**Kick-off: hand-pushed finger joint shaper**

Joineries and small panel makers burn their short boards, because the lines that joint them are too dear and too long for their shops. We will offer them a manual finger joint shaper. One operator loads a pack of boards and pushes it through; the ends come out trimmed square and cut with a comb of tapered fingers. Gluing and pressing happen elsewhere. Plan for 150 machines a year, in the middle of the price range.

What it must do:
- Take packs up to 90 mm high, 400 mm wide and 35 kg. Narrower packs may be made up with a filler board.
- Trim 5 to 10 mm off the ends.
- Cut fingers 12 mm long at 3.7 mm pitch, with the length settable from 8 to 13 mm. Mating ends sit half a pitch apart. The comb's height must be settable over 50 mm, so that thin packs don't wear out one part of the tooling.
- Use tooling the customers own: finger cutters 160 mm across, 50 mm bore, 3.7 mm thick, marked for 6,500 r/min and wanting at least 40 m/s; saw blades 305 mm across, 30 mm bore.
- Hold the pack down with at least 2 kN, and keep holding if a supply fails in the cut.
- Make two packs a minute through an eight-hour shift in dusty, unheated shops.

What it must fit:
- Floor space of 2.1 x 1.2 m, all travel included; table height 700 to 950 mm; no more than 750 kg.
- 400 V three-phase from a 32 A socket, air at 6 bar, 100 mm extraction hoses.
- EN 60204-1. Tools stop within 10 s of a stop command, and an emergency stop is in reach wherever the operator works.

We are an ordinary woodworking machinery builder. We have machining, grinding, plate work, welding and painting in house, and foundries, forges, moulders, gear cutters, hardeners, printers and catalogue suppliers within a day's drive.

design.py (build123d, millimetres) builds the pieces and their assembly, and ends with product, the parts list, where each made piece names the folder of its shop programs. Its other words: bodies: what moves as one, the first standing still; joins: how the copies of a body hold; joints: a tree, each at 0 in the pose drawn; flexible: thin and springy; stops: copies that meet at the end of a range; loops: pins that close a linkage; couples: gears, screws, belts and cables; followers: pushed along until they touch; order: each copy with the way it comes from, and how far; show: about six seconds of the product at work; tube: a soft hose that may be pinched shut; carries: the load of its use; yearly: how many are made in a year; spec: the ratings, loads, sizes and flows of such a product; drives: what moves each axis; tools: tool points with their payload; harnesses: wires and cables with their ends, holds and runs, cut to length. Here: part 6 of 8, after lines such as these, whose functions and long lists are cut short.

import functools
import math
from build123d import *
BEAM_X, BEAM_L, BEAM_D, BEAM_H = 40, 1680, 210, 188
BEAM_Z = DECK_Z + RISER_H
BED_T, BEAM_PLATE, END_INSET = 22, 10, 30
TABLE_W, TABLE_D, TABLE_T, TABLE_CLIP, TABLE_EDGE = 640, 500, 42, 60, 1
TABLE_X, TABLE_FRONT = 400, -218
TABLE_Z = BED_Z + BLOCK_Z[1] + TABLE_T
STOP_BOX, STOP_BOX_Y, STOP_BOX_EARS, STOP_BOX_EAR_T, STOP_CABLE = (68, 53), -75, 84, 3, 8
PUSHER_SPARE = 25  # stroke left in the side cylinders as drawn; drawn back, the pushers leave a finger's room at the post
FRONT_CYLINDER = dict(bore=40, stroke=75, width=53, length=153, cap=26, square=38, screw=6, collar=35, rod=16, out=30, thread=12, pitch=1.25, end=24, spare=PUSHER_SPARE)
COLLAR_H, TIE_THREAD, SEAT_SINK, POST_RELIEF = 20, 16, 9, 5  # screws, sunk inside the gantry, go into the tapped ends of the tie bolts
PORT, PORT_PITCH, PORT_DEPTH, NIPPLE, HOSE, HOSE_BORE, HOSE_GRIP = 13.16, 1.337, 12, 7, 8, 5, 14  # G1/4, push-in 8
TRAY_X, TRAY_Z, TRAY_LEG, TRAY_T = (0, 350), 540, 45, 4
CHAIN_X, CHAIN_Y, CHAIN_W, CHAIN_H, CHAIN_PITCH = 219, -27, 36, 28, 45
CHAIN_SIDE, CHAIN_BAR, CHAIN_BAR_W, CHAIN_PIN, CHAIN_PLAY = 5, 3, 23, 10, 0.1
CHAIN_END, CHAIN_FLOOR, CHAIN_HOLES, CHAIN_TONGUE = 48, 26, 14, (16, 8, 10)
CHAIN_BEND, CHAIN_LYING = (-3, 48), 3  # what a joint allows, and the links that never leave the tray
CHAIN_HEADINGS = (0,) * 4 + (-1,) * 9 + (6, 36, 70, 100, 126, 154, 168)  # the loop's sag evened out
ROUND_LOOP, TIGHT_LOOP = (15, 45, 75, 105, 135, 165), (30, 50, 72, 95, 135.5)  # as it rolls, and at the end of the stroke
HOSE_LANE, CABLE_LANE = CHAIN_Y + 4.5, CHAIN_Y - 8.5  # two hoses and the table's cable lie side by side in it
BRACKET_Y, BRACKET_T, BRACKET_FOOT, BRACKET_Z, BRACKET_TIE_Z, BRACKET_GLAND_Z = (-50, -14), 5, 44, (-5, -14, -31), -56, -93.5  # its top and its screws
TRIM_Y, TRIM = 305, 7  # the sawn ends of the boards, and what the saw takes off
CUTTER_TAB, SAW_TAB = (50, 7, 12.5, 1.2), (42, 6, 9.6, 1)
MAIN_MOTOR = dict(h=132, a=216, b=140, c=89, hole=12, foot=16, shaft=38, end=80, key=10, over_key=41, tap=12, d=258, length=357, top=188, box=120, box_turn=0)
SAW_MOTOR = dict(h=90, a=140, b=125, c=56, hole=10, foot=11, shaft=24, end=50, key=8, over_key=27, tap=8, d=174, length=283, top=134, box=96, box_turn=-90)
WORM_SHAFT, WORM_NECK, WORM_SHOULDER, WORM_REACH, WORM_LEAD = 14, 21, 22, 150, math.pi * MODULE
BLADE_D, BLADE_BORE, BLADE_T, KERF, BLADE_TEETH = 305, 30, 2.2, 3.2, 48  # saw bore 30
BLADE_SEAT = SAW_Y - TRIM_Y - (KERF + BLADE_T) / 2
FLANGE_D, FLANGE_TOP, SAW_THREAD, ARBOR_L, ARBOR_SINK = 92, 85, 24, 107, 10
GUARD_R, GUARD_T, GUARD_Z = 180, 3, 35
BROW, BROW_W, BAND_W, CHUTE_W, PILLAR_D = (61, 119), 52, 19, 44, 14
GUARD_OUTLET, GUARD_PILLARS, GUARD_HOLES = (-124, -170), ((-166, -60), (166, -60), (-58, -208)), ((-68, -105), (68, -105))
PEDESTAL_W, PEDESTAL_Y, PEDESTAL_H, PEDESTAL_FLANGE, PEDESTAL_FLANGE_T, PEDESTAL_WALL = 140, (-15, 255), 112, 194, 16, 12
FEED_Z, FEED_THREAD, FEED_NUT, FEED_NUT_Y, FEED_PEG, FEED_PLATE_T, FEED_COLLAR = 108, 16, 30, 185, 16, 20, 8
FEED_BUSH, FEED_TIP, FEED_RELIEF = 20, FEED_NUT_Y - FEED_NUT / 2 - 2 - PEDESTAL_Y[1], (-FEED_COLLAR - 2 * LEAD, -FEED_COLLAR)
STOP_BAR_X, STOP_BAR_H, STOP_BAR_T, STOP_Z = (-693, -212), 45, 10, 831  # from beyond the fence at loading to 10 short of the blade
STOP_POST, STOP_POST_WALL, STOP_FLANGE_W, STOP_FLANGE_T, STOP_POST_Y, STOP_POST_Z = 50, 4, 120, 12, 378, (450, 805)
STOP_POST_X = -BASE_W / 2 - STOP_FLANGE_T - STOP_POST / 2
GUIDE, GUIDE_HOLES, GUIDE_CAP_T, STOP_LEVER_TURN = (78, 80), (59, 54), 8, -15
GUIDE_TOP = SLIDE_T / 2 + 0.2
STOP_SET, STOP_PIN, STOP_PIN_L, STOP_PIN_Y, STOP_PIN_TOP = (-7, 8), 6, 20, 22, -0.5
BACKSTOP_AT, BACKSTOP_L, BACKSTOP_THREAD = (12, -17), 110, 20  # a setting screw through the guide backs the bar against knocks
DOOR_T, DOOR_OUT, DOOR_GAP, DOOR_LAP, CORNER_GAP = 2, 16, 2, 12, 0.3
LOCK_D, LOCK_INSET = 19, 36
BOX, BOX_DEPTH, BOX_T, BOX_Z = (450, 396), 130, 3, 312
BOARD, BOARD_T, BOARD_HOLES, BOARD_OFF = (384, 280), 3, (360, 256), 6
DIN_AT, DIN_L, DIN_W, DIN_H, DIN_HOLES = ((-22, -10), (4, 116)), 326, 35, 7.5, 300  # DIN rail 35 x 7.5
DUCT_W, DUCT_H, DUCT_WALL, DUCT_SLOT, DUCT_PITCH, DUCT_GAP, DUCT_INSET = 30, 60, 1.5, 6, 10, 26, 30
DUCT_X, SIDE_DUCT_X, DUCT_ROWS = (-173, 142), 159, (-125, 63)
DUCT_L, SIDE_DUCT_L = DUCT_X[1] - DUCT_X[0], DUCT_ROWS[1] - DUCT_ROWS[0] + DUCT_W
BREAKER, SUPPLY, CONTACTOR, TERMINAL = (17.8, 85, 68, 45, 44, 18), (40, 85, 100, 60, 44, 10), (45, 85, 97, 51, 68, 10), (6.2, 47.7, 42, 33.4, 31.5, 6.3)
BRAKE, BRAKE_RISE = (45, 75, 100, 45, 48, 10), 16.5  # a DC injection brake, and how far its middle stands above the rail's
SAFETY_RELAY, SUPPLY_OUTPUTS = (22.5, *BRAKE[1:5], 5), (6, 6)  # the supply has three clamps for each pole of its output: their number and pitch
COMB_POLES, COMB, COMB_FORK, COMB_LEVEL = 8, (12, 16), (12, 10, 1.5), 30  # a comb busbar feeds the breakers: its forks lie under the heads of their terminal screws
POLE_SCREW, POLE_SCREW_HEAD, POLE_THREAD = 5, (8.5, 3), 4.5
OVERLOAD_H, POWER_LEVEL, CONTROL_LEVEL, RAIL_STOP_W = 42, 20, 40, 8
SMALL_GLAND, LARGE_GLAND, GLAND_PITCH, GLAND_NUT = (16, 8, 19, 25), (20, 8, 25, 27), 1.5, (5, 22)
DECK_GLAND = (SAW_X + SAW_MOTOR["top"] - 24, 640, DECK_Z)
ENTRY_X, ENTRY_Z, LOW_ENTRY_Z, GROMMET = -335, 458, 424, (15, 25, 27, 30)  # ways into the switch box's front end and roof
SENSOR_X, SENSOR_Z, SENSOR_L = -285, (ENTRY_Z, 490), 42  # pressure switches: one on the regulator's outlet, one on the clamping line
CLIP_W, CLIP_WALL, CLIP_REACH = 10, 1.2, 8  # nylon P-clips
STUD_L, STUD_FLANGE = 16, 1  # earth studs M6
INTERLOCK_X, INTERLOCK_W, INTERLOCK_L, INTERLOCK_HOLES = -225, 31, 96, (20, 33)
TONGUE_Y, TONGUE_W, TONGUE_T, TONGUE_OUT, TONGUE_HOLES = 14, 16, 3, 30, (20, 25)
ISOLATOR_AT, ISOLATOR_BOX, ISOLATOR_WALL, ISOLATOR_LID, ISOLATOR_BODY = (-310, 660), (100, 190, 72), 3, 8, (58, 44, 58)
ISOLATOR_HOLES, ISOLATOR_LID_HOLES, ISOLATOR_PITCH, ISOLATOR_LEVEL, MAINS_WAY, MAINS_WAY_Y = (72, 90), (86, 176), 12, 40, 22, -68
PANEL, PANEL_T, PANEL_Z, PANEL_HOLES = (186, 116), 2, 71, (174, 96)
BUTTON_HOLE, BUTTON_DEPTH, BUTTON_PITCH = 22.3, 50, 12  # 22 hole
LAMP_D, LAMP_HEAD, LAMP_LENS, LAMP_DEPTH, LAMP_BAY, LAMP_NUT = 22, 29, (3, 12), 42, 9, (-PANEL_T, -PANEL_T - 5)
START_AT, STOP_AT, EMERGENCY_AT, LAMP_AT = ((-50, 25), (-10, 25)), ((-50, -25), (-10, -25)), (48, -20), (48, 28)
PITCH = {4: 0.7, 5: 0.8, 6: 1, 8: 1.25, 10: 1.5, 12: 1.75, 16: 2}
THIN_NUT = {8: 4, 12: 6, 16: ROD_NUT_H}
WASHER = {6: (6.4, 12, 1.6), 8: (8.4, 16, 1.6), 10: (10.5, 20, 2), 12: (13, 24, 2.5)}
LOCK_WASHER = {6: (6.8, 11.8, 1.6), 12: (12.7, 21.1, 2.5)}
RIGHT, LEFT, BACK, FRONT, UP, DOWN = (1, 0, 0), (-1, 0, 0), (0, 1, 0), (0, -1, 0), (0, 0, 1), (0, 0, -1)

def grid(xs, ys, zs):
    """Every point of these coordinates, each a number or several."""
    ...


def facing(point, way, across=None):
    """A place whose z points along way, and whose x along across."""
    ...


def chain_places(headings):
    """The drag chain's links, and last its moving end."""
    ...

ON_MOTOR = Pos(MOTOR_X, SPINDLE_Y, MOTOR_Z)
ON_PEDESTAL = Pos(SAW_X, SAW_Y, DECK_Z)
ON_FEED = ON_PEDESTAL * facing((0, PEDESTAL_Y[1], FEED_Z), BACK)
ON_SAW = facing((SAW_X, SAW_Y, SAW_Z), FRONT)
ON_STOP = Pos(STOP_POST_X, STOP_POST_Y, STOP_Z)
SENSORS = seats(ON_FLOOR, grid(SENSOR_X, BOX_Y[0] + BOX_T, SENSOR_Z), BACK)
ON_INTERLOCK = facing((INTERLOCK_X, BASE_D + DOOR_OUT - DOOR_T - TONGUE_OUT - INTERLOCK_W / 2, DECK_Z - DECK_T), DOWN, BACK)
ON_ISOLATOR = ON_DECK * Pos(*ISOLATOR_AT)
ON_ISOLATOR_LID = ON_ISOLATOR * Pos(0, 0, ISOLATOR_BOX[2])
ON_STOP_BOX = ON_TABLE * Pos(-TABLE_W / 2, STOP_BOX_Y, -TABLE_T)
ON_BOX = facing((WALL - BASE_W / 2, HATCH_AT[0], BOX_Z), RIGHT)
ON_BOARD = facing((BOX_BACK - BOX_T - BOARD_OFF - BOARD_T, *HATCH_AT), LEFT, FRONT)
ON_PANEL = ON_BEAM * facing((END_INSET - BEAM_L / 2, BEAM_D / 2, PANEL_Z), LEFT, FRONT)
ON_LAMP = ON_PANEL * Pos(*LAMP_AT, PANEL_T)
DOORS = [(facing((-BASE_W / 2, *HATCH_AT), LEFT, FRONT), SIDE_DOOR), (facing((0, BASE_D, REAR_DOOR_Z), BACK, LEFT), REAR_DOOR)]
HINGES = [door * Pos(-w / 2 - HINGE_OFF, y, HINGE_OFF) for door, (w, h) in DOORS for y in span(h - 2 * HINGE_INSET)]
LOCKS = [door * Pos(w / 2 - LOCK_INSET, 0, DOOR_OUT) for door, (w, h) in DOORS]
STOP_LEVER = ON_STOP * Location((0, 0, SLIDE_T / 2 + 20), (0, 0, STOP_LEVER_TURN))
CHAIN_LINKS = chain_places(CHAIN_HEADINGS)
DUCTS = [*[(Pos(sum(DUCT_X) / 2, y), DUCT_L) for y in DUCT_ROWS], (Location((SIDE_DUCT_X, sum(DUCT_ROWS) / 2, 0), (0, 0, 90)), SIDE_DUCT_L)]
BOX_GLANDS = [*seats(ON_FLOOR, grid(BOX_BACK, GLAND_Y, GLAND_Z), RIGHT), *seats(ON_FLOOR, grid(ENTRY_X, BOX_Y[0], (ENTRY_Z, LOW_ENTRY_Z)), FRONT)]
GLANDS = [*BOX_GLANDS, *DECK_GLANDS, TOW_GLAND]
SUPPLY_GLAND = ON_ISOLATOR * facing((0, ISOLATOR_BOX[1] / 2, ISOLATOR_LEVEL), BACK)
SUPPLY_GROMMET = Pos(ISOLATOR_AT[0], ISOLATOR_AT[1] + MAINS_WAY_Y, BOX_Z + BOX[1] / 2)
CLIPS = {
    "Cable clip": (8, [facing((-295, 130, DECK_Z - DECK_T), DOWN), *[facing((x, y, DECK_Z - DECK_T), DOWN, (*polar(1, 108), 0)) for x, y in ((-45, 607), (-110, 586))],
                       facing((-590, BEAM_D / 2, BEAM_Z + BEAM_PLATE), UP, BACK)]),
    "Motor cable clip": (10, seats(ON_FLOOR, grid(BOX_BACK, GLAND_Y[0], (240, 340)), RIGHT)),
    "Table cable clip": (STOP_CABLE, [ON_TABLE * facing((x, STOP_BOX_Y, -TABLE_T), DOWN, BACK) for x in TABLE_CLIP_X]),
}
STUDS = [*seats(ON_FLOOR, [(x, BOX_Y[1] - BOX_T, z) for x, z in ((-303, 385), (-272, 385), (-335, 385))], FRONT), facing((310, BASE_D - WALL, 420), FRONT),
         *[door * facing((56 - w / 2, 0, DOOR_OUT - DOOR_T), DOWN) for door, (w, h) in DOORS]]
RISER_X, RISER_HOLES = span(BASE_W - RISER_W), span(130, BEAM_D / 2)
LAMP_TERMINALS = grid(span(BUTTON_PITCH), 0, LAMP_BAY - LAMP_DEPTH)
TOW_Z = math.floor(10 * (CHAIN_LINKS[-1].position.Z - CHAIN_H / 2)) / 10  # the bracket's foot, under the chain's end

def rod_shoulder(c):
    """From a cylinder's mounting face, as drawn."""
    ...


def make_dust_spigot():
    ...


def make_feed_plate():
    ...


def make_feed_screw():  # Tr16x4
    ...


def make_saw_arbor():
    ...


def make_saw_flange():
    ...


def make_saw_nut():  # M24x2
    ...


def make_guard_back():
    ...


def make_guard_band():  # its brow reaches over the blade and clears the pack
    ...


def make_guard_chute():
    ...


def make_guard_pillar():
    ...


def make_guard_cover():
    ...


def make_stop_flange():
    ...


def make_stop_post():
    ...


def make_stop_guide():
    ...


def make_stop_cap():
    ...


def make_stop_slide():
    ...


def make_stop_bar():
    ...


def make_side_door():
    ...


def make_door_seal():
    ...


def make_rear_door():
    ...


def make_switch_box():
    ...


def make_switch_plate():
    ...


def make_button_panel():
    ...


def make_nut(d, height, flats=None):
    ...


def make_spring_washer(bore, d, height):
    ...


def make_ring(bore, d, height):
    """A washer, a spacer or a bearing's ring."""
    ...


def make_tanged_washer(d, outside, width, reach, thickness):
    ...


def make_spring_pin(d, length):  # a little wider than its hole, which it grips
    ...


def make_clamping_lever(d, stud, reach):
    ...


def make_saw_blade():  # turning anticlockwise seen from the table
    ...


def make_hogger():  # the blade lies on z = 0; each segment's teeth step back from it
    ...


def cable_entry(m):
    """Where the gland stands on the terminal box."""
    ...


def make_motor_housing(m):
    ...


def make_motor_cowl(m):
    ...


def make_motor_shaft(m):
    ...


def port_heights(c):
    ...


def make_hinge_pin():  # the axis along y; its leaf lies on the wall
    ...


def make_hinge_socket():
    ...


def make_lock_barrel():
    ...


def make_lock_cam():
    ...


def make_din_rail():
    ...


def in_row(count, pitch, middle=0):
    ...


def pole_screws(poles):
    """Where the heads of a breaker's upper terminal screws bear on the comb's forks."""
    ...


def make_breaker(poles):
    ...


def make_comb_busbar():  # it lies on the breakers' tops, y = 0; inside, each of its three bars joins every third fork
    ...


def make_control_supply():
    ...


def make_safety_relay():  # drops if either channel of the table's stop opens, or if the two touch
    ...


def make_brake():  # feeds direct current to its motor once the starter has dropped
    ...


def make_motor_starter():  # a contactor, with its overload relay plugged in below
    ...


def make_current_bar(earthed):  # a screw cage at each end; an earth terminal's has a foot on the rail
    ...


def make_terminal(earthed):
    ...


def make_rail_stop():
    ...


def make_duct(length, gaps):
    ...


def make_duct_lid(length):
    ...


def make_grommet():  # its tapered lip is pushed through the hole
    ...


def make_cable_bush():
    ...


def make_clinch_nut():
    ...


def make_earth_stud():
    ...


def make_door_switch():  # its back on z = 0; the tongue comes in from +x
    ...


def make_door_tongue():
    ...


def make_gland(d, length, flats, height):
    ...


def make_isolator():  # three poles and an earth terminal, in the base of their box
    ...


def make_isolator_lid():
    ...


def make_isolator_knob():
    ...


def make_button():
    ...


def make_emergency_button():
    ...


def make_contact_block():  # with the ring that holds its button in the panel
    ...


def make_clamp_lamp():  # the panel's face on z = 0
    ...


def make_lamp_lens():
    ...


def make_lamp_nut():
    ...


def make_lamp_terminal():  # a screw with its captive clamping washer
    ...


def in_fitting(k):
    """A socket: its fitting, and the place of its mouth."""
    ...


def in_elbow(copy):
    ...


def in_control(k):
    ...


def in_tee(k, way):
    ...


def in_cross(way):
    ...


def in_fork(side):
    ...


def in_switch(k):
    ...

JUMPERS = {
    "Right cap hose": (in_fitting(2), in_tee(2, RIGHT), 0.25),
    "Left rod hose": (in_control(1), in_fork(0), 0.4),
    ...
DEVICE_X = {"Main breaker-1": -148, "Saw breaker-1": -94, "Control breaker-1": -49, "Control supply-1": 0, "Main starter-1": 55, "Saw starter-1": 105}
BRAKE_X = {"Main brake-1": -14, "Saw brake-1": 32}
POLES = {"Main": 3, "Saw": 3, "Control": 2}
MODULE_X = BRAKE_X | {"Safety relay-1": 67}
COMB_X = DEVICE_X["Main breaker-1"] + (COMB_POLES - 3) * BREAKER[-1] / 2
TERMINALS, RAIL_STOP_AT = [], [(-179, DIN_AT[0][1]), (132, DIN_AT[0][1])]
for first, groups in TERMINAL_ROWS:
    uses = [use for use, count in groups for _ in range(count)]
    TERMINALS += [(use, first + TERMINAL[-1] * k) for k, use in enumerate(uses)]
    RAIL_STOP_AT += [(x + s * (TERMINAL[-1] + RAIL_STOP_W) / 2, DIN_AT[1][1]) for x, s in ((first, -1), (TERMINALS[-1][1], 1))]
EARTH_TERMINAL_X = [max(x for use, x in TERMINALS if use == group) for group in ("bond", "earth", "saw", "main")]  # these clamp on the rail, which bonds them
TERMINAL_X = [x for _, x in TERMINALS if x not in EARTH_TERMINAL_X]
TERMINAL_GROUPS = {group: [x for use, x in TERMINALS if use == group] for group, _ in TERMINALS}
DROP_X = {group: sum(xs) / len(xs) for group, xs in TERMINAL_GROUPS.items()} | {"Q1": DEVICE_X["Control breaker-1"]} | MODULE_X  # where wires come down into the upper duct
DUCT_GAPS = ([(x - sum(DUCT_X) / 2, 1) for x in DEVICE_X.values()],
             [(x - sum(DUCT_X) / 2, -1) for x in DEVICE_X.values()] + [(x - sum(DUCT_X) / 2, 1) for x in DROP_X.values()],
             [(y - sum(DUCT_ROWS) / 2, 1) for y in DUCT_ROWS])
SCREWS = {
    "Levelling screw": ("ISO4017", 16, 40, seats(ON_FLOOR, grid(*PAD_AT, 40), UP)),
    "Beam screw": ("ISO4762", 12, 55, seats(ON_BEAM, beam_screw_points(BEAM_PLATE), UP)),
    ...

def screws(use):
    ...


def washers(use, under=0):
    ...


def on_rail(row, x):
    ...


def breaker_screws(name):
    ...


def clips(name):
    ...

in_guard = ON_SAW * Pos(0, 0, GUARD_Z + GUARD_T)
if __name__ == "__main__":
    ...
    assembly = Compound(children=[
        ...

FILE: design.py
        ON_FEED * make_feed_screw(),  # Feed screw-1
        ON_FEED * make_ring(WORM_SHAFT, FEED_BUSH + 0.04, FEED_PLATE_T),  # Feed bush-1
        ON_PEDESTAL * Pos(0, PEDESTAL_Y[1], FEED_Z) * make_feed_plate(),  # Feed plate-1
        *screws("Feed plate screw"),  # Feed plate screw
        ON_SAW * make_motor_housing(SAW_MOTOR),  # Saw motor housing-1
        ON_SAW * make_motor_cowl(SAW_MOTOR),  # Saw motor cowl-1
        ON_SAW * make_motor_shaft(SAW_MOTOR),  # Saw motor shaft-1
        *washers("Saw motor screw"),  # Saw motor washer
        *screws("Saw motor screw"),  # Saw motor screw
        ON_SAW * make_saw_arbor(),  # Saw arbor-1
        *screws("Arbor screw"),  # Arbor screw
        ON_SAW * Pos(0, 0, BLADE_SEAT) * make_hogger(),  # Hogger-1
        ON_SAW * Pos(0, 0, BLADE_SEAT) * make_saw_blade(),  # Saw blade-1
        ON_SAW * Pos(0, 0, BLADE_SEAT + BLADE_T) * make_saw_flange(),  # Saw flange-1
        ON_SAW * Pos(0, 0, FLANGE_TOP) * make_tanged_washer(SAW_THREAD, *SAW_TAB),  # Saw lock washer-1
        ON_SAW * Pos(0, 0, FLANGE_TOP + SAW_TAB[-1]) * make_saw_nut(),  # Saw nut-1
        ON_SAW * Pos(0, 0, GUARD_Z) * make_guard_back(),  # Guard back-1
        in_guard * make_guard_band(),  # Guard band-1
        in_guard * make_guard_chute(),  # Guard chute-1
        *[in_guard * Pos(*p) * make_guard_pillar() for p in GUARD_PILLARS],  # Guard pillar
        ON_SAW * facing((*GUARD_OUTLET, GUARD_Z), DOWN) * make_dust_spigot(),  # Dust spigot-2
        in_guard * Pos(0, 0, CHUTE_W) * make_guard_cover(),  # Guard cover-1
        *screws("Guard screw"),  # Guard screw
        *screws("Guard cover screw"),  # Guard cover screw

        Pos(STOP_POST_X + STOP_POST / 2, STOP_POST_Y, STOP_POST_Z[0]) * make_stop_flange(),  # Stop flange-1
        Pos(STOP_POST_X, STOP_POST_Y, STOP_POST_Z[0]) * make_stop_post(),  # Stop post-1
        *screws("Stop post screw"),  # Stop post screw
        ON_STOP * make_stop_guide(),  # Stop guide-1
        ON_STOP * facing((0, STOP_PIN_Y, STOP_PIN_TOP), DOWN) * make_spring_pin(STOP_PIN, STOP_PIN_L),  # Stop pin-1
        ON_STOP * make_stop_slide(),  # Stop slide-1
        ON_STOP * Pos(0, 0, GUIDE_TOP) * make_stop_cap(),  # Stop cap-1
        *screws("Stop cap screw"),  # Stop cap screw
        STOP_LEVER * make_clamping_lever(8, 20, 63),  # Stop lock lever-1
        Pos(STOP_POST_X, TRIM_Y + TRIM, STOP_Z) * make_stop_bar(),  # Stop bar-1
        *screws("Stop bar screw"),  # Stop bar screw
        *screws("Backstop screw"),  # Backstop screw
        ON_STOP * facing((BACKSTOP_AT[0], GUIDE[1] / 2, BACKSTOP_AT[1]), BACK) * make_nut(8, THIN_NUT[8]),  # Backstop nut-1

        DOORS[0][0] * make_side_door(),  # Side door-1
        DOORS[0][0] * make_door_seal(),  # Door seal-1
        DOORS[1][0] * make_rear_door(),  # Rear door-1
        *[place * make_hinge_pin() for place in HINGES],  # Hinge pin
        *[place * make_hinge_socket() for place in HINGES],  # Hinge socket
        *screws("Hinge screw"),  # Hinge screw
        *[place * make_lock_barrel() for place in LOCKS],  # Lock barrel
        *[place * Pos(0, 0, -DOOR_T - 2.5) * make_nut(LOCK_D, 2.5, 22) for place in LOCKS],  # Lock nut
        *[place * make_lock_cam() for place in LOCKS],  # Lock cam
        ON_BOX * make_switch_box(),  # Switch box-1
        *[place * make_gland(*SMALL_GLAND) for place in GLANDS],  # Cable gland
        *[place * Pos(0, 0, -BOX_T - GLAND_NUT[0]) * make_nut(SMALL_GLAND[0], *GLAND_NUT) for place in BOX_GLANDS],  # Gland nut
        SUPPLY_GLAND * make_gland(*LARGE_GLAND),  # Supply gland-1
        SUPPLY_GROMMET * make_grommet(),  # Supply grommet-1
        Pos(RISER_X[0], BEAM_D / 2, BEAM_Z + BEAM_PLATE) * make_cable_bush(),  # Cable bush-1
        *clips("Cable clip"),  # Cable clip
        *clips("Motor cable clip"),  # Motor cable clip
        *screws("Clip screw"),  # Clip screw
        *[place * make_earth_stud() for place in STUDS],  # Earth stud
        *[place * Pos(0, 0, STUD_FLANGE) * make_ring(*WASHER[6]) for place in STUDS],  # Earth washer
        *[place * Pos(0, 0, STUD_FLANGE + WASHER[6][2]) * make_spring_washer(*LOCK_WASHER[6]) for place in STUDS],  # Earth lock washer
        *[place * Pos(0, 0, STUD_FLANGE + WASHER[6][2] + LOCK_WASHER[6][2]) * make_nut(6, 5.2) for place in STUDS],  # Earth nut
        ON_INTERLOCK * make_door_switch(),  # Door switch-1
        *screws("Door switch screw"),  # Door switch screw
        ON_INTERLOCK * make_door_tongue(),  # Door tongue-1
        *screws("Tongue screw"),  # Tongue screw
        *[place * Pos(0, 0, -DOOR_T - TONGUE_T - 3.2) * make_nut(4, 3.2) for place in SCREWS["Tongue screw"][-1]],  # Tongue nut
        *[place * facing((0, 0, -BOARD_T - BOARD_OFF - BOX_T), DOWN) * make_clinch_nut() for place in SCREWS["Switch plate screw"][-1]],  # Clinch nut
        *[place * Pos(0, 0, -BOARD_T - BOARD_OFF) * make_ring(6.4, 12, BOARD_OFF) for place in SCREWS["Switch plate screw"][-1]],  # Plate spacer
        ON_BOARD * make_switch_plate(),  # Switch plate-1
        *screws("Switch plate screw"),  # Switch plate screw
        *[ON_BOARD * Pos(*p) * make_din_rail() for p in DIN_AT],  # DIN rail
        *screws("DIN rail screw"),  # DIN rail screw
        on_rail(0, DEVICE_X["Main breaker-1"]) * make_breaker(POLES["Main"]),  # Main breaker-1
        *breaker_screws("Main"),  # Main breaker screw
        on_rail(0, DEVICE_X["Saw breaker-1"]) * make_breaker(POLES["Saw"]),  # Saw breaker-1
        *breaker_screws("Saw"),  # Saw breaker screw
        on_rail(0, DEVICE_X["Control breaker-1"]) * make_breaker(POLES["Control"]),  # Control breaker-1
        *breaker_screws("Control"),  # Control breaker screw
        on_rail(0, COMB_X) * Pos(0, BREAKER[1] / 2, COMB_LEVEL) * make_comb_busbar(),  # Comb busbar-1
        on_rail(0, DEVICE_X["Control supply-1"]) * make_control_supply(),  # Control supply-1
        on_rail(0, DEVICE_X["Main starter-1"]) * make_motor_starter(),  # Main starter-1
        on_rail(0, DEVICE_X["Saw starter-1"]) * make_motor_starter(),  # Saw starter-1
        on_rail(1, BRAKE_X["Main brake-1"]) * make_brake(),  # Main brake-1
        on_rail(1, BRAKE_X["Saw brake-1"]) * make_brake(),  # Saw brake-1
        on_rail(1, MODULE_X["Safety relay-1"]) * make_safety_relay(),  # Safety relay-1
        *[on_rail(1, x) * make_terminal(False) for x in TERMINAL_X],  # Terminal
        *[on_rail(1, x) * make_current_bar(False) for x in TERMINAL_X],  # Terminal bar
        *[on_rail(1, x) * make_terminal(True) for x in EARTH_TERMINAL_X],  # Earth terminal
        *[on_rail(1, x) * make_current_bar(True) for x in EARTH_TERMINAL_X],  # Earth terminal bar
        *[ON_BOARD * Pos(*p, DIN_H) * make_rail_stop() for p in RAIL_STOP_AT],  # Rail stop
        ON_BOARD * DUCTS[0][0] * make_duct(DUCT_L, DUCT_GAPS[0]),  # Lower duct-1
        ON_BOARD * DUCTS[1][0] * make_duct(DUCT_L, DUCT_GAPS[1]),  # Upper duct-1
        ON_BOARD * DUCTS[2][0] * make_duct(SIDE_DUCT_L, DUCT_GAPS[2]),  # Side duct-1
        *screws("Duct screw"),  # Duct screw
        *[ON_BOARD * place * make_duct_lid(length) for place, length in DUCTS[:2]],  # Duct lid
        ON_BOARD * DUCTS[2][0] * make_duct_lid(SIDE_DUCT_L),  # Side duct lid-1
        ON_ISOLATOR * make_isolator(),  # Isolator-1
        ON_ISOLATOR_LID * make_isolator_lid(),  # Isolator lid-1
        ON_ISOLATOR_LID * Pos(0, 0, ISOLATOR_LID) * make_isolator_knob(),  # Isolator knob-1
        *screws("Isolator lid screw"),  # Isolator lid screw
        *screws("Isolator screw"),  # Isolator screw
        ON_PANEL * make_button_panel(),  # Button panel-1
        *screws("Panel screw"),  # Panel screw
        *[ON_PANEL * Pos(*p, PANEL_T) * make_button() for p in START_AT],  # Start button
        *[ON_PANEL * Pos(*p, PANEL_T) * make_button() for p in STOP_AT],  # Stop button
        ON_PANEL * Pos(*EMERGENCY_AT, PANEL_T) * make_emergency_button(),  # Emergency stop-1
        *[ON_PANEL * Pos(*p) * make_contact_block() for p in START_AT],  # Start contact
        *[ON_PANEL * Pos(*p) * make_contact_block() for p in STOP_AT],  # Stop contact
        ON_PANEL * Pos(*EMERGENCY_AT) * make_contact_block(),  # Emergency contact-1
        ON_LAMP * make_clamp_lamp(),  # Clamp lamp-1
        ON_LAMP * make_lamp_lens(),  # Lamp lens-1
        *[ON_LAMP * Pos(*p) * make_lamp_terminal() for p in LAMP_TERMINALS],  # Lamp terminal
        ON_LAMP * make_lamp_nut(),  # Lamp nut-1
    ])


# Long hoses, cables and the switch plate's wiring


def mouths(**ends):
    return {name: {"on": copy, "by": "fitting", "at": list(place.position), "out": list(place.z_axis.direction)} for name, (copy, place) in ends.items()}


def hoses(*pairs):
    return [{"kind": "black PU hose 8x5", "d": HOSE, "from": a, "to": b} for a, b in pairs]


def tied(*via):
    return {"via": list(via), "cover": "white ties"}


def single_hose(name, start, end, *run):
    return {"name": name, "ends": mouths(a=start, b=end), "runs": [["a", *run, "b"]], "cables": hoses(("a", "b"))}


def ending(copy, by, place, **more):
    """Wires that leave a copy along the z of a place, side by side along its x."""
    return {"on": copy, "by": by, "at": list(place.position), "out": list(place.z_axis.direction), "row": list(place.x_axis.direction), **more}


def ferrules(copy, place, pitch):
    return ending(copy, "ferrule", place, pitch=pitch)


def on_stud(k, way):
    face = STUDS[k - 1] * Pos(0, 0, STUD_FLANGE)
    return ending(f"Earth stud-{k}", "ring M6", facing(face.position, way, face.z_axis.direction))


def wire_level(two_rows):
    """How far in front of the rail a device's wires leave it."""
    return (POWER_LEVEL + CONTROL_LEVEL) / 2 if two_rows else POWER_LEVEL


def on_levels(copy, face, side, pitch, power, small):
    """So many power terminals in a device's top (1) or bottom (-1), and then the small ones in front of them."""
    points = grid(in_row(power, pitch), 0, POWER_LEVEL) + grid(in_row(small, pitch), 0, CONTROL_LEVEL)
    middle = facing((0, 0, wire_level(small)), (0, side, 0))
    return ending(copy, "ferrule", face * middle, pins={str(k): list((face * Pos(*p)).position) for k, p in enumerate(points, 1)})


def on_device(copy, side):
    """The terminals in the top (1) or the bottom (-1) of a device on the lower rail; a starter's small ones are pins 4 to 7."""
    starter = "starter" in copy
    _, height, *_, pitch = CONTACTOR if starter else SUPPLY if "supply" in copy else BREAKER
    face = on_rail(0, DEVICE_X[copy]) * Pos(0, side * height / 2 - OVERLOAD_H * (starter and side < 0))
    count, pitch = SUPPLY_OUTPUTS if "supply" in copy and side > 0 else (2 if copy == "Control breaker-1" else 3, pitch)
    return on_levels(copy, face, side, pitch, count, 4 * starter)


def on_coil(copy):
    """A starter's A1, which a link through the duct joins to its 14."""
    return ending(copy, "ferrule", facing(on_device(copy, 1)["pins"]["4"], UP, FRONT))


def on_brake(copy):
    """Pins 1 and 2 take the mains, 3 and 4 feed the motor, 5 and 6 lock the starter out while it brakes, 7 and 8 set it off."""
    return on_levels(copy, on_rail(1, BRAKE_X[copy]) * Pos(0, BRAKE_RISE - BRAKE[1] / 2), -1, BRAKE[-1], 4, 4)


def on_relay(side):
    """Its top (1) has the two channels, S11 and S12, S21 and S22; its bottom (-1) the supply A1 and A2, and the output 13 and 14."""
    _, height, *_, pitch = SAFETY_RELAY
    return on_levels("Safety relay-1", on_rail(1, MODULE_X["Safety relay-1"]) * Pos(0, BRAKE_RISE + side * height / 2), side, pitch, 4, 0)


def on_terminals(group, side):
    """A group of terminals: the cables come from above (1), the plate's wires from below (-1)."""
    xs = TERMINAL_GROUPS[group]
    copy = f"Terminal-{TERMINAL_X.index(xs[0]) + 1}" if xs[0] in TERMINAL_X else f"Earth terminal-{EARTH_TERMINAL_X.index(xs[0]) + 1}"
    return ferrules(copy, on_rail(1, DROP_X[group]) * facing((0, side * TERMINAL[1] / 2, POWER_LEVEL), (0, side, 0)), TERMINAL[-1])


def on_isolator(way):
    return ferrules("Isolator-1", ON_ISOLATOR * facing((0, way[1] * ISOLATOR_BODY[1] / 2, ISOLATOR_LEVEL), way), ISOLATOR_PITCH)


def by_isolator(y, z=ISOLATOR_LEVEL):
    return list((ON_ISOLATOR * Pos(0, y, z)).position)


def on_button(copy, at, depth=BUTTON_DEPTH):
    return ferrules(copy, ON_PANEL * facing((*at, -depth), DOWN), BUTTON_PITCH)


def held(copy, place):
    return {"by": copy, "at": list(place.position), "along": list(place.z_axis.direction)}


def in_gland(k):
    return held(f"Cable gland-{k}", GLANDS[k - 1] * Pos(0, 0, SMALL_GLAND[-1] / 2))


def in_clip(name, k=1):
    d, places = CLIPS[name]
    return held(f"{name}-{k}", places[k - 1] * facing((0, 0, d / 2 + CLIP_WALL), BACK))


def on_board(x, y, z=DUCT_H / 2):
    return list((ON_BOARD * Pos(x, y, z)).position)


def dressed(*via, duct=None):
    return {"via": list(via), "dressed": True, **({"in": DUCT_NAMES[duct]} if duct is not None else {})}


def phases(net, start, end, size, amps, count=3, skip=0):
    return [[f"{net}{k}", f"{start}.{k}", f"{end}.{k + skip}", f"{size} mm2 black", amps] for k in range(1, count + 1)]


def control(*wires):
    return [[*wire, "0.75 mm2 blue", 0.5] for wire in wires]


def earth(start, end, size, net="PE"):
    return [net, start, end, f"{size} mm2 green-yellow"]

def cable(kind, d, start, end, *cores):
    return {"kind": kind, "d": d, "from": start, "to": end, "cores": [[net, str(pin), str(pin), colour, amps] for pin, (net, colour, amps) in enumerate(cores, 1)]}


def power_cable(size, d, start, end, net, amps):
    return cable(f"4x{size} cable", d, start, end, *[(f"{net}{k}", colour, amps) for k, colour in enumerate(("brown", "black", "grey"), 1)], ("PE", "green-yellow", 0))


def motor_cable(name, place, m, size, d, amps, holds, run):  # its cores go on through the gland to the motor's terminal board
    ends = {"motor": ending(f"{name} motor housing-1", "lead", place * facing(cable_entry(m), DOWN) * Pos(0, 0, SMALL_GLAND[-1])), "terminals": on_terminals(name.lower(), 1)}
    return {"name": f"{name} motor cable", "after": WIRED_AFTER, "ends": ends, "holds": holds, "runs": [["motor", *run, "terminals"]],
            "cables": [power_cable(size, d, "terminals", "motor", f"{name} T", amps)]}


def switch_wires(k, use, net, *run):
    ends = {"switch": ferrules(f"Pressure switch-{k}", SENSORS[k - 1] * Pos(0, 0, SENSOR_L), BUTTON_PITCH), "terminals": on_terminals(use, 1)}
    return {"name": f"{use.capitalize()} switch wires", "after": WIRED_AFTER, "ends": ends, "runs": [["switch", *run, "terminals"]],
            "wires": control((net, "switch.1", "terminals.1"), ("+24V", "switch.2", "terminals.2"))}


def door_bond(name, frame, door, *run):
    return {"name": f"{name} bond", "ends": {"frame": frame, "door": door}, "runs": [["frame", *run, "door"]], "wires": [["PE", "frame.1", "door.1", "4 mm2 green-yellow flex"]]}


WIRED_AFTER, DUCT_NAMES = "Isolator screw-1", ("Lower duct-1", "Upper duct-1", "Side duct-1")
LOWER, UPPER, SIDE = range(3)
MAIN_AMPS, SAW_AMPS, SUPPLY_AMPS, BRAKE_AMPS = 14.3, 4.6, 19, 0.1  # a brake idles, but for the seconds of a stop
DEVICES = dict(zip(("F1", "F2", "F3", "G1", "K1", "K2"), DEVICE_X))
WIRED_TOPS = ("F1", "G1", "K1", "K2")  # the comb busbar feeds F2 and F3
PANEL_NETS = ("Table ready", "Main hold", "Main coil", "Saw hold", "Saw coil", "Clamped", "0V")
STOP_NETS = ("Stop 1 out", "Stop 1 back", "Stop 2 out", "Stop 2 back")

PLATE_WIRING = {
    "name": "Switch plate wiring", "after": "Rail stop-6",
    "ends": {**{f"{tag} top": on_device(DEVICES[tag], 1) for tag in WIRED_TOPS}, **{f"{tag} bottom": on_device(copy, -1) for tag, copy in DEVICES.items()},
             **{f"{tag} coil": on_coil(DEVICES[tag]) for tag in ("K1", "K2")},
             **{use: on_terminals(use, -1) for use in TERMINAL_GROUPS}, "Q1": on_isolator(FRONT) | {"after": WIRED_AFTER}, "stud": on_stud(1, UP) | {"after": WIRED_AFTER},
             **{tag: on_brake(copy) | {"after": WIRED_AFTER} for tag, copy in zip(("U1", "U2"), BRAKE_X)}, "K3": on_relay(-1) | {"after": WIRED_AFTER}},
    "holds": {f"{place} {tag}": {"at": on_board(DEVICE_X[copy], DUCT_ROWS[row], DIN_H + wire_level("starter" in copy)), "along": list(FRONT)}
              for place, row in (("over", UPPER), ("under", LOWER)) for tag, copy in DEVICES.items() if (row, tag) != (LOWER, "F1")}
    | {"roof": {"at": by_isolator(MAINS_WAY_Y, -50), "along": list(DOWN), "after": WIRED_AFTER}},
    "runs": [*[dressed(f"{tag} top", 0, f"over {tag}") for tag in WIRED_TOPS],
             *[dressed(f"{tag} coil", 0, on_board(in_row(4, CONTACTOR[-1], DEVICE_X[DEVICES[tag]])[0], DUCT_ROWS[UPPER], DIN_H + CONTROL_LEVEL), f"over {tag}") for tag in ("K1", "K2")],
             *[dressed(f"{tag} bottom", 0, f"under {tag}") for tag in list(DEVICES)[1:]],
             dressed("F1 bottom", 0, on_board(DEVICE_X["Main breaker-1"], DUCT_ROWS[LOWER]), "under F2"),
             *[dressed(f"over {a}", 0, f"over {b}", duct=UPPER) for a, b in zip(DEVICES, list(DEVICES)[1:])],
             *[dressed(f"under {a}", 0, f"under {b}", duct=LOWER) for a, b in zip(list(DEVICES)[1:], list(DEVICES)[2:])],
             dressed("over K2", 0, *[on_board(SIDE_DUCT_X, y) for y in DUCT_ROWS[::-1]], "under K2", duct=SIDE),
             *[dressed(use, 0, f"over {tag}") for use, tag in (("bond", "F1"), ("earth", "F1"), ("door", "F1"), ("saw", "F2"), ("main", "F2"),
                                                               ("U1", "G1"), ("K3", "K1"), ("clamp", "K2"), ("supply", "K2"))],
             *[dressed(end, 0, on_board(DROP_X[use], DUCT_ROWS[UPPER]), f"over {tag}") for end, use, tag in (("U2", "Saw brake-1", "K1"), ("panel", "panel", "K2"))],
             dressed("Q1", 0, by_isolator(MAINS_WAY_Y), "roof") | {"cover": "sleeve"}, dressed("roof", 0, by_isolator(-10, -85), "stud"),
             dressed("roof", 0, on_board(DROP_X["Q1"], 160, 66), on_board(DROP_X["Q1"], 110), "over F3")],
    "wires": [earth("Q1.4", "stud.1", 6), *phases("1L", "Q1", "F1 top", 6, SUPPLY_AMPS),
              *phases("2L", "F1 bottom", "K1 top", 4, MAIN_AMPS), *phases("Main T", "K1 bottom", "main", 4, MAIN_AMPS),
              *phases("3L", "F2 bottom", "K2 top", 1.5, SAW_AMPS), *phases("Saw T", "K2 bottom", "saw", 1.5, SAW_AMPS),
              *phases("2L", "K1 top", "U1", 4, BRAKE_AMPS, 2), *phases("Main T", "K1 bottom", "U1", 4, BRAKE_AMPS, 2, skip=2),
              *phases("3L", "K2 top", "U2", 1.5, BRAKE_AMPS, 2), *phases("Saw T", "K2 bottom", "U2", 1.5, BRAKE_AMPS, 2, skip=2),
              *phases("4L", "F3 bottom", "G1 bottom", 1.5, 0.3, 2), earth("earth.1", "G1 bottom.3", 1.5), earth("G1 top.4", "bond.1", 1.5, "0V>PE"),
              *control(("+24V", "G1 top.1", "supply.2"), ("+24V", "G1 top.2", "clamp.2"), ("+24V", "G1 top.3", "K3.1"), ("Clamped", "clamp.1", "panel.6"),
                       ("Air on", "supply.1", "door.1"), ("Guard shut", "door.2", "K3.3"), ("Table ready", "K3.4", "panel.1"),
                       ("0V", "G1 top.5", "K3.2"), ("0V", "G1 top.6", "K2 bottom.5"), ("0V", "K2 bottom.5", "K1 bottom.5"), ("0V", "K1 bottom.5", "panel.7")),
              # A starter's top has A1, 13, 14 and A2; its bottom has the overload relay's 95 and 96, and the break contact 21 and 22
              *[wire for name, tag, brake, pin in (("Main", "K1", "U1", 2), ("Saw", "K2", "U2", 4)) for wire in control(
                  (f"{name} hold", f"panel.{pin}", f"{tag} top.5"), (f"{name} coil", f"panel.{pin + 1}", f"{tag} top.6"), (f"{name} coil", f"{tag} top.6", f"{tag} coil.1"),
                  (f"{name} interlock", f"{tag} top.7", f"{brake}.5"), (f"{name} trip", f"{brake}.6", f"{tag} bottom.4"),
                  (f"{name} sense", f"{brake}.7", f"{tag} bottom.6"), (f"{name} dropped", f"{tag} bottom.7", f"{brake}.8"))]],
}

HARNESSES = [
    {"name": "Valve hoses", "after": WIRED_AFTER,
     "ends": mouths(supply=in_tee(5, RIGHT), switch=in_switch(2), P=in_elbow("Check valve-1"), A=in_fitting(4), B=in_fitting(5),
                    open=in_tee(1, LEFT), clamp=in_cross(LEFT), pilot=in_cross(DOWN))
     | {"relay": on_relay(1),  # the cable's cores go on through the stop box's gland to the button's two contacts
        "button": ending("Table stop box-1", "lead", ON_STOP_BOX * facing((STOP_BOX[1] + SMALL_GLAND[-1], 0, -STOP_BOX[0] / 2), RIGHT))},
     "holds": {"deck": in_clip("Cable clip"), "base": {"at": [-230, 44, 497], "along": [1, 0, 0.2]},
               "tray": {"at": [65, -16, 552], "along": [1, -0.3, 0]},
               **{name: {"tie": "Chain anchor-1", "at": [CHAIN_X - CHAIN_END - CHAIN_TONGUE[0] / 2, lane, TRAY_Z + CHAIN_TONGUE[2] + across / 2], "along": list(RIGHT)}
                  for name, lane, across in (("fixed", HOSE_LANE, 2 * HOSE), ("cable fixed", CABLE_LANE, STOP_CABLE))},
               "moving": {"at": [740, HOSE_LANE, TOW_Z + CHAIN_BAR + HOSE + 0.5], "along": [1, 0, -1.3]}, "cable moving": in_gland(8) | {"along": list(RIGHT)},
               "bracket": {"tie": "Chain bracket-1", "at": [TABLE_X + TABLE_W / 2 + BRACKET_T + HOSE, HOSE_LANE, TABLE_Z + BRACKET_TIE_Z], "along": list(UP)},
               "riser": {"at": [732, 108, 968], "along": [0, 0.6, 1]},
               "corner": {"at": [650, 158, 1094], "along": [-1, 0, 0.47]},
               "crest": {"at": [359, 160, 1152], "along": [-1, 0, -0.3]},
               "box": in_gland(5), **{f"rib {k}": in_clip("Table cable clip", k) for k in (1, 2, 3)},
               "loop": {"at": [292, 160, 1123], "along": [-1, 0, -0.45]}},
     "runs": [["supply", 95, "base"], ["relay", 245, [-300, 395, 482], [ENTRY_X, 320, 430], "box", 265, [ENTRY_X, 190, LOW_ENTRY_Z], [-285, 100, 440], "base"],
              ["button", 100, "rib 1", 154, "rib 2", 154, "rib 3", 180, [610, -74, 764], [650, -52, 741], "cable moving"],
              ["switch", 120, "deck", 120, "base"], ["base", 320, [-150, 44, 525], [-75, 38, 547], [5, 6, 548], "tray"], ["tray", 99, "fixed"], ["tray", 101, "cable fixed"],
              {"via": ["fixed", 1015, list(CHAIN_LINKS[-5].position), "moving"], "chain": True},
              {"via": ["cable fixed", 1040, list(CHAIN_LINKS[-5].position), "cable moving"], "chain": True},
              tied("moving", 44, "bracket", 246, [736, -12, 840], [734, 65, 915], "riser"), ["riser", 178, [706, 132, 1044], "corner"],
              ["open", 58, "corner"], ["clamp", 83, "corner"], ["pilot", 82, "riser"],
              tied("corner", 307, [546, 160, 1137], [428, 160, 1165], "crest"), tied("crest", 75, "loop"),
              ["crest", 287, [290, 160, 1138], [225, 160, 1144], [160, 160, 1156], [115, 160, 1143], "P"], ["loop", 118, "A"], ["loop", 109, "B"]],
     "cables": [*hoses(("supply", "P"), ("A", "clamp"), ("B", "open"), ("pilot", "switch")),
                cable("4x1.5 drag chain cable", STOP_CABLE, "relay", "button", *[(net, "black", 0.05) for net in STOP_NETS])]},
    single_hose("Supply switch hose", in_tee(5, UP), in_switch(1), 185) | {"after": WIRED_AFTER},
    {"name": "Top clamp hoses",
     "ends": mouths(open=in_tee(1, UP), clamp=in_cross(UP), rods=in_fork(-1), caps=in_tee(2, UP)),
     "holds": {"low": {"at": [690, 165, 1134], "along": [-1, 0, 0.8]}, "high": {"at": [545, 172, 1198], "along": [-1, 0, 0.35]}},
     "runs": [["open", 73, "low"], ["clamp", 104, "low"], tied("low", 160, [629, 170, 1167], "high"), ["high", 152, [480, 182, 1209], "rods"], ["high", 212, [482, 175, 1231], [427, 180, 1264], "caps"]],
     "cables": hoses(("open", "rods"), ("clamp", "caps"))},
    single_hose("Left cap hose", in_tee(2, LEFT), in_fitting(1), 63),
    single_hose("Right rod hose", in_fork(1), in_control(2), 109),
    single_hose("Front rod hose", in_tee(3, LEFT), in_control(3), 78),
    single_hose("Rear cap hose", in_tee(4, RIGHT), in_control(5), 125, [800, 235, 945], [828, 256, 930]),
    motor_cable("Main", ON_MOTOR, MAIN_MOTOR, 2.5, 9.6, MAIN_AMPS, {"low": in_clip("Motor cable clip"), "high": in_clip("Motor cable clip", 2), "box": in_gland(1)},
                [225, "low", 100, "high", 200, [-175, 535, 430], "box", 106]),
    motor_cable("Saw", ON_SAW, SAW_MOTOR, 1.5, 8, SAW_AMPS, {"deck": in_gland(6), "right": in_clip("Cable clip", 2), "left": in_clip("Cable clip", 3), "box": in_gland(2)},
                [290, "deck", 170, [DECK_GLAND[0] - 20, DECK_GLAND[1] - 6, 485], "right", 68.5, "left", 120, "box", 98]),
    {"name": "Supply cord", "after": WIRED_AFTER,
     "ends": {"mains": {"by": "open", "at": by_isolator(ISOLATOR_BOX[1] / 2 + 90), "out": list(FRONT)}, "Q1": on_isolator(BACK)},
     "holds": {"gland": held("Supply gland-1", SUPPLY_GLAND * Pos(0, 0, LARGE_GLAND[-1] / 2))},
     "runs": [["mains", 77, "gland", 83, "Q1"]],
     "cables": [power_cable(4, 11.4, "mains", "Q1", "L", SUPPLY_AMPS)]},
    PLATE_WIRING,
    {"name": "Rail bond", "after": WIRED_AFTER, "ends": {"stud": on_stud(2, UP), "rail": on_terminals("earth", 1)},
     "runs": [["stud", 110, "rail"]], "wires": [earth("stud.1", "rail.1", 4)]},
    {"name": "Door switch cable", "after": "Door switch screw-1",  # its cores go on through the gland to the switch's terminals
     "ends": {"switch": ending("Door switch-1", "lead", ON_INTERLOCK * facing((0, INTERLOCK_L + SMALL_GLAND[-1], INTERLOCK_W / 2), BACK)), "terminals": on_terminals("door", 1)},
     "holds": {"box": in_gland(3)}, "runs": [["switch", 260, "box", 95, "terminals"]],
     "cables": [cable("2x1.5 rubber cable", 8.5, "terminals", "switch", ("Air on", "brown", 0.5), ("Guard shut", "blue", 0.5))]},
    switch_wires(1, "supply", "Air on", 95),
    switch_wires(2, "clamp", "Clamped", 130),
    {"name": "Control cable", "after": WIRED_AFTER,
     "ends": {"terminals": on_terminals("panel", 1), "strip": {"by": "strip", "at": [-625, BEAM_D / 2, 575], "along": list(LEFT)},
              "emergency": on_button("Emergency contact-1", EMERGENCY_AT), "lamp": on_button("Clamp lamp-1", LAMP_AT, LAMP_DEPTH - PANEL_T - 5),
              **{f"{kind.lower()} {k}": on_button(f"{kind} contact-{k}", at) for kind, places in (("Start", START_AT), ("Stop", STOP_AT)) for k, at in enumerate(places, 1)}},
     "holds": {"box": in_gland(4), "deck": in_gland(7), "beam": in_clip("Cable clip", 4), "fan": {"at": [-665, BEAM_D / 2, BEAM_Z + PANEL_Z], "along": list(LEFT)}},
     "runs": [["terminals", 150, "box", 170, "deck", 360, [RISER_X[0], BEAM_D / 2, 580], [-390, BEAM_D / 2, 620], "beam", 35, "strip"], tied("strip", 75, "fan"),
              *[["fan", 130, end] for end in ("emergency", "lamp", "start 1", "start 2", "stop 1", "stop 2")]],
     "cables": [cable("7x0.75 cable", 8.1, "terminals", "strip", *[(net, "black", 0.5) for net in PANEL_NETS])],
     "wires": control(("Table ready", "strip.1", "emergency.1"), ("Ready", "emergency.2", "stop 2.1"), ("Ready", "stop 2.1", "stop 1.1"), ("Clamped", "strip.6", "lamp.1"), ("0V", "strip.7", "lamp.2"),
                      *[wire for k, name in enumerate(("Main", "Saw"), 1) for wire in (
                          (f"{name} hold", f"stop {k}.2", f"start {k}.1"), (f"{name} hold", f"strip.{2 * k}", f"start {k}.1"), (f"{name} coil", f"strip.{2 * k + 1}", f"start {k}.2"))])},
    door_bond("Side door", on_stud(3, DOWN), on_stud(5, UP), 200),
    door_bond("Rear door", on_stud(4, DOWN), on_stud(6, UP), 200, [275, 735, 365]),
]


# Product


def made(material, finish, *names, **more):
    return {name: {"folder": name.lower().replace(" ", "_"), "material": material, "finish": finish, **more} for name in names}


def bought(name, material, finish, grams, *threads):
    return {"bought": name, "material": material, "finish": finish, "grams": grams, **({"threads": list(threads)} if threads else {})}


def thread(male, d, pitch, start, way, length):
    return {"male": male, "d": d, "pitch": pitch, "from": list(start), "to": [p + w * length for p, w in zip(start, way)]}


def axial(male, d, pitch, start, end, **hand):
    return {**thread(male, d, pitch, (0, 0, start), UP, end - start), **hand}


def cylinder_pieces(name, c, grams):
    unit = f"tie-rod air cylinder {c['bore']} x {c['stroke']}, double-acting, G1/4"
    ports = [thread(False, PORT, PORT_PITCH, p, LEFT, PORT_DEPTH) for p in grid(c["width"] / 2, 0, port_heights(c))]
    return {**{f"{name} {end}": bought(unit, "aluminium", "#343c46 paint", grams[0], port) for end, port in zip(("head", "cap"), ports)},
            f"{name} barrel": bought(unit, "aluminium", "anodised aluminium", grams[1]),
            f"{name} rod": bought(unit, "chromed steel C45", "chrome", grams[2], thread(True, c["thread"], c["pitch"], (0, 0, rod_shoulder(c)), UP, c["end"])),
            f"{name} bolt": bought(unit, "steel C45", "steel", grams[3], axial(False, c["screw"], PITCH[c["screw"]], 0, -TIE_THREAD))}


def motor_pieces(name, unit, m, material, grams):
    return {f"{name} housing": bought(unit, material, "grey paint", grams[0]), f"{name} cowl": bought(unit, "mild steel", "grey paint", grams[1]),
            f"{name} shaft": bought(unit, "steel C45", "steel", grams[2], thread(False, m["tap"], PITCH[m["tap"]], (0, 0, m["end"]), DOWN, 2 * m["tap"]))}


def breaker_pieces(name, rating, grams):
    unit = f"circuit breaker {POLES[name]}-pole {rating} 400 V, clamps for a wire and a fork busbar"
    taps = [thread(False, POLE_SCREW, PITCH[POLE_SCREW], (x, y, z - COMB_FORK[2]), DOWN, POLE_THREAD) for x, y, z in pole_screws(POLES[name])]
    return {f"{name} breaker": bought(unit, "PA6 V0", "white plastic", grams, *taps),
            f"{name} breaker screw": bought(unit, "mild steel", "zinc steel", 2, axial(True, POLE_SCREW, PITCH[POLE_SCREW], 0, -COMB_FORK[2] - POLE_THREAD))}


def one(*names):
    return [f"{name}-1" for name in names]


def some(name, *numbers):
    return [f"{name}-{k}" for k in numbers]


def every(name, count=None):
    return some(name, *range(1, (count or len(SCREWS[name][-1])) + 1))


def joined(how, first, *others):
    return [[other, first, how] for other in others]


def joint(name, kind, on, at, axis, limits=None, **more):
    """A joint that moves the body of the same name."""
    return {"name": name, "type": kind, "on": on, "moves": name, "at": list(at.position), "axis": list(axis), **({"range": list(limits)} if limits else {}), **more}


def stops(name, limits, *pairs):
    return [{"joint": name, "at": at, "between": pair} for at, pair in zip(limits, pairs)]


def bends(headings):
    return [b - a for a, b in zip((0, *headings), (*headings, 180))]


def towed(headings):
    """Where the table and the chain's joints stand when its links have these headings."""
    table = chain_places(headings)[-1].position.X - CHAIN_LINKS[-1].position.X
    return {"table": round(table, 1), **{body: bends(headings)[k] - bends(CHAIN_HEADINGS)[k] for k, body in LINK_BODIES.items() if k not in FREE_JOINTS}}


def looped(lying, loop):
    """The links' headings when so many lie before the loop."""
    return (0,) * lying + loop + (180,) * (len(CHAIN_HEADINGS) - lying - len(loop))


def put(copies, way=None, travel=60, **more):
    return {"put": [copies] if isinstance(copies, str) else copies, **({"from": list(way), "travel": travel} if way else {}), **more}


def screwed(use, way, *further):
    return put(every(use), path=[[(SCREWS[use][2] + 2) * v for v in way], *further])


def group(name, *steps):
    return {"group": name, "steps": list(steps)}


def cylinder(name, k=1):
    """Its rod, and then what stands still."""
    return [*[f"{name} cylinder {part}-{k}" for part in ("rod", "head", "cap", "barrel")], *some(f"{name} cylinder bolt", *range(4 * k - 3, 4 * k + 1))]


def motor(name):
    return one(*(f"{name} motor {part}" for part in ("housing", "cowl", "shaft")))


def breaker(name):
    return [f"{name} breaker-1", *every(f"{name} breaker screw", POLES[name])]


def bearing(name, k=1):
    return [f"{name} bearing {part} ring-{k}" for part in ("inner", "outer")]


def earth_point(k):
    return [f"Earth {part}-{k}" for part in ("stud", "washer", "lock washer", "nut")]


def earthed(way, *studs, further=()):
    return [put(list(copies), path=[[20 * v for v in way], *further]) for copies in zip(*map(earth_point, studs))]


def door_steps(name, k, out, aside, *more):
    inward, hinges = tuple(-v for v in out), (2 * k - 1, 2 * k)
    return [group(name.lower(), put(f"{name}-1"), put(some("Hinge socket", *hinges), out), *earthed(inward, 4 + k), put(some("Hinge pin", *hinges), DOWN, 30),
                  put(f"Lock barrel-{k}", out), put(f"Lock nut-{k}", inward), put(f"Lock cam-{k}", inward), *more),
            put(f"@{name.lower()}", path=[[15 * v for v in aside], [200 * v for v in out]]), put(some("Hinge screw", *range(4 * k - 3, 4 * k + 1)), out, 15)]


STEEL, SHEET, IRON, SHAFT_STEEL, BEARING_STEEL, BRONZE = "mild steel S235", "steel DC01", "cast iron", "steel C45", "bearing steel 100Cr6", "bronze CuSn12"
GREY, RED, DARK_RED, BLUE, BLACK = "#d9dbd8 paint", "#dc3018 paint", "#7c1218 paint", "#4ab9d0 paint", "blackened steel"
RAIL_SET = "V-groove linear guide rail 22 x 22 with ball carriages, 1680 long, 19 kN"
HAND_VALVE, CAM_LOCK, ISOLATOR = "rotary hand valve 4/3 with detent, G1/4", "cam lock M19, quarter turn", "isolator switch 3-pole 32 A 400 V with earth terminal, in an IP65 box 100 x 190"
ISOLATOR_HANDLE = "lid 100 x 190 with lockable red and yellow rotary handle, for an isolator's box"
TABLE_STOP = "twist-release emergency stop in a yellow box 68 x 68 x 53 with gland, 24 V, 2 NC"
DAMPER = "hydraulic shock absorber M14x1.5, stroke 16, 25 N m, return spring 9 N"
THRUST_BEARING = "axial ball bearing 51103, 17 x 30 x 9, 11.4 kN"
# The spindle's bearings are greased for life, behind shields that don't rub
NOSE_BEARING, TAIL_BEARING = "deep groove ball bearing 6011-2Z, 55 x 90 x 18, 29.6 kN, 8000 r/min", "deep groove ball bearing 6208-2Z, 40 x 80 x 18, 32.5 kN, 9000 r/min"
NIPPLE_THREAD = axial(True, PORT, PORT_PITCH, 0, -NIPPLE)
START_BUTTON, STOP_BUTTON = (f"flush push button 22 mm with a 30 x 40 contact block, 24 V, 1 {contact}" for contact in ("NO", "NC"))
EMERGENCY_BUTTON, LAMP = "twist-release emergency stop 22 mm with a 30 x 40 contact block, 24 V, 1 NC", "signal lamp 22 mm, LED, 24 V AC/DC, green, screw terminals"
DUMP_VALVE, DRAG_CHAIN = "lockable hand slide valve 3/2, G1/4, 10 bar", "drag chain 22 x 26 inside, R 55, 20 links with end pieces"
FEED_THROUGH, EARTH_TERMINAL = "feed-through terminal for DIN rail, 4 mm2, 32 A, 800 V", "protective earth terminal for DIN rail, 4 mm2"
ON_RAILS = [[*DEVICE_X, *some("Rail stop", 1, 2)], [*every("Terminal", len(TERMINAL_X)), *every("Earth terminal", len(EARTH_TERMINAL_X)), *some("Rail stop", 3, 4, 5, 6)]]
JUNCTIONS, GANTRY_HOSES = [*every("Hose tee", 4), *one("Hose cross", "Hose fork")], one(*JUMPERS)[:-1]
DUCT_LIDS = [*every("Duct lid", 2), "Side duct lid-1"]
CHAIN = ["Chain anchor-1", *every("Chain link", len(CHAIN_HEADINGS)), "Chain end-1"]
LINK_BODIES = {k: f"link {k + 1}" for k in range(CHAIN_LYING, len(CHAIN_LINKS))}
FREE_JOINTS = (CHAIN_LYING, len(CHAIN_HEADINGS) - 4, len(CHAIN_HEADINGS))  # these follow the others
STROKE = [towed(headings) for headings in (*[looped(lying, ROUND_LOOP) for lying in range(4, 13)], CHAIN_HEADINGS, looped(14, ROUND_LOOP), looped(15, TIGHT_LOOP))]
PUSHER_RANGE = (-PUSHER_SPARE, FRONT_CYLINDER["stroke"] - PUSHER_SPARE)
BACKSTOP_RANGE = [v * 360 / PITCH[8] for v in STOP_SET]
